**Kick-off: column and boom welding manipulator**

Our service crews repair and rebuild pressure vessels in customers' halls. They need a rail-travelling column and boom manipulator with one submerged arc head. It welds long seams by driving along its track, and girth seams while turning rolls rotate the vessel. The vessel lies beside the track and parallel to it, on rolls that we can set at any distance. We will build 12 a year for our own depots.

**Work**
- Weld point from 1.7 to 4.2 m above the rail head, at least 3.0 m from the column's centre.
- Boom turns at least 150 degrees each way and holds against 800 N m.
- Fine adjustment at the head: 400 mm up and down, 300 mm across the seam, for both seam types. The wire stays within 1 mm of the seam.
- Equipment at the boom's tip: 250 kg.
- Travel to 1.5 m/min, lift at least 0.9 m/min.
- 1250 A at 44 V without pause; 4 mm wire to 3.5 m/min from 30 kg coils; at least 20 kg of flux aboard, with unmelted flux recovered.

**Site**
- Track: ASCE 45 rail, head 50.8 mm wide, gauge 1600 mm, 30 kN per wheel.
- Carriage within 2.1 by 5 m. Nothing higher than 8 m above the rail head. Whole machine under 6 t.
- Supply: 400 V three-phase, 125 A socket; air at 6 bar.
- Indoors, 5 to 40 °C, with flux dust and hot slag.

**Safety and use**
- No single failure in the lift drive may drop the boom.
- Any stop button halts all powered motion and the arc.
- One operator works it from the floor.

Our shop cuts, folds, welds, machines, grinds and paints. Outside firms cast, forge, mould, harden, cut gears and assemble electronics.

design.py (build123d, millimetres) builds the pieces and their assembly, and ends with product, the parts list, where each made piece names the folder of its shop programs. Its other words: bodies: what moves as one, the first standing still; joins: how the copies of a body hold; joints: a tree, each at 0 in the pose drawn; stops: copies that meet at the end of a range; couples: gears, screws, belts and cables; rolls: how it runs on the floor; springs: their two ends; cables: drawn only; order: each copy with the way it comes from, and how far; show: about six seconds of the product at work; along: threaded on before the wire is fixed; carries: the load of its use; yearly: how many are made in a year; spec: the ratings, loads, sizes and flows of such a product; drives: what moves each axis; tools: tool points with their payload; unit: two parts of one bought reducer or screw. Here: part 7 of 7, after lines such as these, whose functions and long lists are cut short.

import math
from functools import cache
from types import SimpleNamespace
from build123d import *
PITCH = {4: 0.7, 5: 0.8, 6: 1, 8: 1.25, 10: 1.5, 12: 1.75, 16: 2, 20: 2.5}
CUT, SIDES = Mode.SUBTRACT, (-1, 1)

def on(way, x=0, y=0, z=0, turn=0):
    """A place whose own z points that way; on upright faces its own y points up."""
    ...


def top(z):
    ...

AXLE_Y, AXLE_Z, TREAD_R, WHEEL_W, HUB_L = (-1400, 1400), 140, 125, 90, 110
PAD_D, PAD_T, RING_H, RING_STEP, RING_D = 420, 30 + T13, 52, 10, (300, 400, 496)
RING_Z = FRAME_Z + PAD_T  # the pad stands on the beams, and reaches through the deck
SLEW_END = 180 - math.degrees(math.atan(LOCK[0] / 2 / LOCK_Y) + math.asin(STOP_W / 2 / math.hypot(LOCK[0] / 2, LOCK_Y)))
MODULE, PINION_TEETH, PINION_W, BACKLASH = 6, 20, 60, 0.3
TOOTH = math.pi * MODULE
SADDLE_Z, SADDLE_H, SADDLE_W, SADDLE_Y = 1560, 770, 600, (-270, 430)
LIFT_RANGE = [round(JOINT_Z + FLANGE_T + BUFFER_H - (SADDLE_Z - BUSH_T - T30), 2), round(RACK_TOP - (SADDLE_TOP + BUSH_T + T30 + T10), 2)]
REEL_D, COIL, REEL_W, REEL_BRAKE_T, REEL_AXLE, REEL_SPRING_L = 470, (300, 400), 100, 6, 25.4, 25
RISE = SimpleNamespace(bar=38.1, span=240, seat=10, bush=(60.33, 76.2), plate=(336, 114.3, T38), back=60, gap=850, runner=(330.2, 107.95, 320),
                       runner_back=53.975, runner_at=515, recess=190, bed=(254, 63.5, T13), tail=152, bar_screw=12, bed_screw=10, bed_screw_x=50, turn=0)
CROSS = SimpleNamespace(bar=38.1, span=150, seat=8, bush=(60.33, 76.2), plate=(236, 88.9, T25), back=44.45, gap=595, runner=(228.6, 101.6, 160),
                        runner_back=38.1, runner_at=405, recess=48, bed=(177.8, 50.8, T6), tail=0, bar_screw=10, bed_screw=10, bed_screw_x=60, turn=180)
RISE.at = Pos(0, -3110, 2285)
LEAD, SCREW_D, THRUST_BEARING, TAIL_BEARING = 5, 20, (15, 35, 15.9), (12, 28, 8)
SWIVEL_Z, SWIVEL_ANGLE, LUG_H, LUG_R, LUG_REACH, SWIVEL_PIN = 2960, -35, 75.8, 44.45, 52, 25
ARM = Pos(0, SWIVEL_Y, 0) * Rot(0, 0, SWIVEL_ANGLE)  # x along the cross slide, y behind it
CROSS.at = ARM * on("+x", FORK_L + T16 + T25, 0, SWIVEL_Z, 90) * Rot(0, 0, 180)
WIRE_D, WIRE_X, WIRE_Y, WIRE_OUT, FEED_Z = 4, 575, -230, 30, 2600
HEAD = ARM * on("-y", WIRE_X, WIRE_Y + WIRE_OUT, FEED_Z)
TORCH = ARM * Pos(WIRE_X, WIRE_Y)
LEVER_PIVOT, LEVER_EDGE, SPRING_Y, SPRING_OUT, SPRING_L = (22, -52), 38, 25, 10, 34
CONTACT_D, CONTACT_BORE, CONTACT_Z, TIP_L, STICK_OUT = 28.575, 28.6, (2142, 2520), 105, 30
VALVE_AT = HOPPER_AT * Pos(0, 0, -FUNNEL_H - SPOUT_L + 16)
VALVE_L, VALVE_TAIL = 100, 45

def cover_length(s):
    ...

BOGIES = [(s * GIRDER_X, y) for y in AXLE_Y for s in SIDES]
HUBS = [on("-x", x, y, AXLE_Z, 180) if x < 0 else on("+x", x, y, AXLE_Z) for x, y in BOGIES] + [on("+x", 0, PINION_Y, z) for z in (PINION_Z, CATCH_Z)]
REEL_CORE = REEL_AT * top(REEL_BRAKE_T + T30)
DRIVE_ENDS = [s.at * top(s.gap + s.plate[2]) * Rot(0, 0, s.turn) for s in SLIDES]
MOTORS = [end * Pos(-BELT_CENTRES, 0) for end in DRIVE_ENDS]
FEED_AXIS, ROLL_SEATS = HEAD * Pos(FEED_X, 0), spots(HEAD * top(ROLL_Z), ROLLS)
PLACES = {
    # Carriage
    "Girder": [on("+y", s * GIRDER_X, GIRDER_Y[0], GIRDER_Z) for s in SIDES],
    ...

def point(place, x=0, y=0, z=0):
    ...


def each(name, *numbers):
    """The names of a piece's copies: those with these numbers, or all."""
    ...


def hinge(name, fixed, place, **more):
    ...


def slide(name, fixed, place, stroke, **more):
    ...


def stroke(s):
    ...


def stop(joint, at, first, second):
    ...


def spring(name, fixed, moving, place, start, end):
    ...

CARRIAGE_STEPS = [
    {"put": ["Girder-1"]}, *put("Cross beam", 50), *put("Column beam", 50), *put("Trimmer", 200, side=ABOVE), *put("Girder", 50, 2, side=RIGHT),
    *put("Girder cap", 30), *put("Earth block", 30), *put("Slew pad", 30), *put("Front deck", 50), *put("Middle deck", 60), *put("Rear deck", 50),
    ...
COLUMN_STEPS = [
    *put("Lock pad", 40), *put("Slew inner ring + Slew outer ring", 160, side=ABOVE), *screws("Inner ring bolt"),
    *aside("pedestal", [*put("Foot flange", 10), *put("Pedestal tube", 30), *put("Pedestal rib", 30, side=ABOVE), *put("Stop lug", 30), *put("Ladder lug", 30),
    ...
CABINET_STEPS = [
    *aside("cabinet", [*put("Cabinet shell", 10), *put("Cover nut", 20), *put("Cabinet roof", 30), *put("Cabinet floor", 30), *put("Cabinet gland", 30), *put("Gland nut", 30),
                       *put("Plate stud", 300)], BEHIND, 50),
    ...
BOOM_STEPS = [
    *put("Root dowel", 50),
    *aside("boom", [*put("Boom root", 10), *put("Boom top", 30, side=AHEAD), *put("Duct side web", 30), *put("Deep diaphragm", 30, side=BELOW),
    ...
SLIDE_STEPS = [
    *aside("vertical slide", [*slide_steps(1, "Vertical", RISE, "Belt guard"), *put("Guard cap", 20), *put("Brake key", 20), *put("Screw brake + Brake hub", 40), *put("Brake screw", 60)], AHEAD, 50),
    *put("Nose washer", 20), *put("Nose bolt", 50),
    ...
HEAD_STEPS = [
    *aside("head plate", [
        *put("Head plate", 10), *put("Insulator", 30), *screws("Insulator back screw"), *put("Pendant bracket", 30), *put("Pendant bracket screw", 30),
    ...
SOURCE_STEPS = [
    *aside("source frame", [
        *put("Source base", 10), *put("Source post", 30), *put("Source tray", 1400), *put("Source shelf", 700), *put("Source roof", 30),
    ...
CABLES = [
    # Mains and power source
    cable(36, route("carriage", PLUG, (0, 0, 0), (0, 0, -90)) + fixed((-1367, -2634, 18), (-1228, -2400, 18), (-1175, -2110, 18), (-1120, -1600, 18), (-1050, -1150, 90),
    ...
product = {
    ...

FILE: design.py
    "joints": [
        *[hinge(name, "carriage", on("+x", x, y, AXLE_Z)) for name, (x, y) in zip(("driven wheels", "left idler", "right idler"), BOGIES[1:])],
        hinge("lock", "carriage", PLACES["Lock screw"][0], type="screw", pitch=PITCH[20], range=[0, 27 * 360], comes_out=True),
        # The operator slackens the lock and raises the boom over the power source before he slews it; no interlock makes him
        hinge("column", "carriage", top(RING_Z + RING_H / 2), range=[-SLEW_END, SLEW_END], after={"lock": 180, "saddle": 400}, holds_by=["Lock pad-1", "Foot flange-1"]),
        slide("saddle", "column", top(SADDLE_Z), LIFT_RANGE), hinge("pinion", "saddle", HUBS[4]),
        hinge("brake pinion", "saddle", HUBS[5]),  # idles in the rack, and catches the boom without power if the lift's pinion, keys or worm let go
        hinge("reel", "saddle", REEL_CORE, holds_by=["Brake washer-1", "Reel flange-1"]),
        slide("vertical runner", "saddle", RISE.at, stroke(RISE)), hinge("vertical screw", "saddle", DRIVE_ENDS[0]), hinge("vertical motor", "saddle", MOTORS[0]),
        hinge("arm", "vertical runner", ARM * top(SWIVEL_Z), range=[-90 - SWIVEL_ANGLE, -SWIVEL_ANGLE], holds_by=["Clamp washer-1", "Upper fork plate-1"]),
        slide("head", "arm", CROSS.at, stroke(CROSS)), hinge("cross screw", "arm", DRIVE_ENDS[1]), hinge("cross motor", "arm", MOTORS[1]),
        hinge("feed roll", "head", FEED_AXIS * top(WIRE_OUT)), hinge("lever", "head", HEAD * on("-z", *LEVER_PIVOT), range=[0, 2]),
        *[hinge(name, fixed, seat) for name, fixed, seat in zip(("pressure roll", "lower roll", "upper roll"), ("lever", "head", "head"), ROLL_SEATS)],
        slide("wire", "head", TORCH * on("-z", z=FEED_Z), [-STICK_OUT, 800], comes_out=True),  # the wire is endless and burns off at the tip
        hinge("valve", "head", VALVE_AT * on("+x", z=-VALVE_L / 2), range=[0, 90], holds_by=["Flux valve-1", "Valve plug-1"]),
    ],
    "stops": [
        *[stop("column", s * SLEW_END, "Stop lug-1", "Lock block-1") for s in SIDES], stop("lock", 0, "Lock screw-1", "Lock pad-1"),
        stop("saddle", LIFT_RANGE[0], "Wiper ring-1", "Lift buffer-1"), stop("saddle", LIFT_RANGE[1], "Key gib-3", "Rack stop-1"),
        *[stop(joint, at, f"{name} runner-1", f"{name} stop-{k}") for joint, name, s in (("vertical runner", "Vertical", RISE), ("head", "Cross", CROSS))
          for at, k in zip(stroke(s), (1, 3))],
        stop("arm", -90 - SWIVEL_ANGLE, "Upper fork plate-1", "Clamp lever-1"), stop("arm", -SWIVEL_ANGLE, "Upper fork plate-1", "Clamp lever-1"),
        stop("lever", 0, "Roll outer ring-1", "Welding wire-1"), stop("lever", 2, "Spring peg-1", "Spring seat-1"),
        *[stop("valve", at, "Valve plug-1", "Flux valve-1") for at in (0, 90)],
    ],
    "couples": [
        *[{"follows": name, "drive": "saddle", "ratio": 360 / (PINION_TEETH * TOOTH), "between": [pinion, "Rack-1"]} for name, pinion in zip(("pinion", "brake pinion"), each("Pinion"))],
        {"follows": "vertical screw", "drive": "vertical runner", "ratio": -360 / LEAD, "between": ["Vertical screw-1", "Vertical nut-1"], "unit": True},
        {"follows": "cross screw", "drive": "head", "ratio": -360 / LEAD, "between": ["Cross screw-1", "Cross nut-1"], "unit": True},
        {"follows": "vertical motor", "drive": "vertical screw", "between": ["Pulley-3", "Pulley-1"], "belt": "Belt-1"},
        {"follows": "cross motor", "drive": "cross screw", "between": ["Pulley-4", "Pulley-2"], "belt": "Belt-2"},
        {"follows": "wire", "drive": "feed roll", "between": ["Welding wire-1", "Feed roll-1"], "friction": True},
        *[{"follows": name, "drive": "wire", "between": [roll, "Welding wire-1"], "friction": True}
          for name, roll in zip(("pressure roll", "lower roll", "upper roll"), each("Roll outer ring"))],
        {"follows": "reel", "drive": "wire", "ratio": math.degrees(2 / COIL[1]), "cable": True},  # a full coil
    ],
    "springs": [
        spring("Pressure spring", "head", "lever", PLACES["Pressure spring"][0], SPRING_L, 0),
        spring("Vertical cover", "saddle", "vertical runner", PLACES["Vertical cover"][0], 0, cover_length(RISE)),
        spring("Cross cover", "arm", "head", PLACES["Cross cover"][0], 0, cover_length(CROSS)),
    ],
    "rolls": {"along": [0, 1, 0], "driven_by": "driven wheels",
              "wheels": [["driven wheels", "Guide wheel-1", "Floating wheel-1"], ["left idler", "Guide wheel-2"], ["right idler", "Floating wheel-2"]]},
    "drives": [
        {"joint": "driven wheels", "by": ["Travel gearmotor-1", "Travel output-1"], "rated": 800, "peak": 1500, "speed": 15, "brake": True},  # 2 m a minute
        {"joint": "saddle", "by": ["Lift gearmotor-1", "Lift output-1"], "rated": 28000, "peak": 50000, "speed": 18, "brake": True},  # 1.1 m a minute; limit switches act before both stops
        {"joint": "vertical runner", "by": ["Slide motor-1", "Slide motor shaft-1"], "rated": 3000, "peak": 6000, "speed": 12.5, "brake": True},
        {"joint": "head", "by": ["Slide motor-2", "Slide motor shaft-2"], "rated": 3000, "peak": 6000, "speed": 12.5, "brake": True},
        {"joint": "feed roll", "by": ["Feed motor-1", "Feed shaft-1"], "rated": 25, "peak": 50, "speed": 150},  # 4 m of wire a minute
    ],
    "tools": [{"on": "Contact tip-1", "at": point(TORCH, z=CONTACT_Z[0] - TIP_L), "payload_kg": 30}],  # a hopper full of flux
    "carries": [{"on": ["Boom nose-1"], "newtons": 2500}],
    # Electrics. Mains: 3 x 400 V, fused at 125 A in the works' socket, from the plug to the main contactor, which feeds the welding transformer.
    #   The earth wires end on studs of their own in the power source, under the carriage and in the cabinet.
    # Welding: 1250 A at 44 V from a double star. The star point is plus and leads to the torch; the studs of the six thyristors are minus and lead through both heat
    #   sinks, the bus bar, the choke and the shunt to the work clamp. Each pole has two cables of 240 mm2. Feed plate, torch and reel are live, and insulated by phenolic.
    # The 16 A breaker on the line side of the main contactor feeds the fan, the control transformer and, up the pedestal, the fused terminal row in the cabinet.
    # Power source control: 42 V and 24 V, 900 VA, from the control transformer through the mains switch to the control board, which fires each thyristor with 0.6 A
    #   through a pulse transformer, pulls the main contactor in, and reads the knob, the shunt and the three thermal switches in series; it feeds the meters and lamps.
    # Drives, 400 V: contactor 1 feeds the inverter (travel motor 1.6 A, its brake and tachometer), contactors 2 and 3 (lift up and down, 3.5 A, through the isolator)
    #   and the drive supply. The two travel limit switches reach the inverter through spare cores of the motor's cable.
    # Drives, 42 V 15 A from the drive supply, whose chopper takes the braking power: a four-quadrant driver board each for the vertical slide (2 A, peak 4), the cross
    #   slide (2 A, peak 4) and the wire feed (5 A, peak 10), with inputs for tachometer and limit switches and an output for the brakes. The vertical slide's also closes
    #   the brake on its screw when the motor's current shows that the belt has let go. One multicore cable leads to the tip box, and the spiral-wrapped lead on to the head.
    # Controls, 24 V 5 A from the control supply: the controller reads the hand control, the head switch box, the seam probe and, through the junction box, the lift's
    #   limit switches. It gives the inverter and the three drivers their set speeds, and switches contactors 2 and 3, the horn and the weld start.
    # The hand control hangs on the back of the power source, 1.2 m above the floor, and is carried to the weld on 10 m of lead. It has up, down, travel each way, both
    #   slides each way, wire inching each way, weld start and stop, knobs for travel and wire speed, and a stop button.
    # Stop loop, all in copper: the stop buttons on the hand control, the power source, the cabinet and the head, and the safety brake's switch, lie in series on the safety relay.
    #   One of its contacts feeds the coil of contactor 1, which cuts all five motors, and all brakes close by spring. Another lies in the control board's SAFE line,
    #   which feeds the main contactor's coil and the pulse transformers.
    "cables": CABLES,
    "order": CARRIAGE_STEPS + COLUMN_STEPS + CABINET_STEPS + BOOM_STEPS + SLIDE_STEPS + HEAD_STEPS + SOURCE_STEPS,
    "show": [
        {"move": {"saddle": 1500, "lock": 180, "valve": 90}, "seconds": 1.2},
        {"move": {"column": 40, "arm": -SWIVEL_ANGLE}, "seconds": 1},
        {"move": {"lock": 0, "head": -250, "vertical runner": -400, "valve": 0}, "seconds": 1},
        {"move": {"driven wheels": 400, "feed roll": -180, "head": -200}, "seconds": 2, "steady": True},
        {"move": {"valve": 90, "vertical runner": 0, "feed roll": 0}, "seconds": 0.8},
    ],
    "spec": {"grams": 5000000, "volts": 400},
}
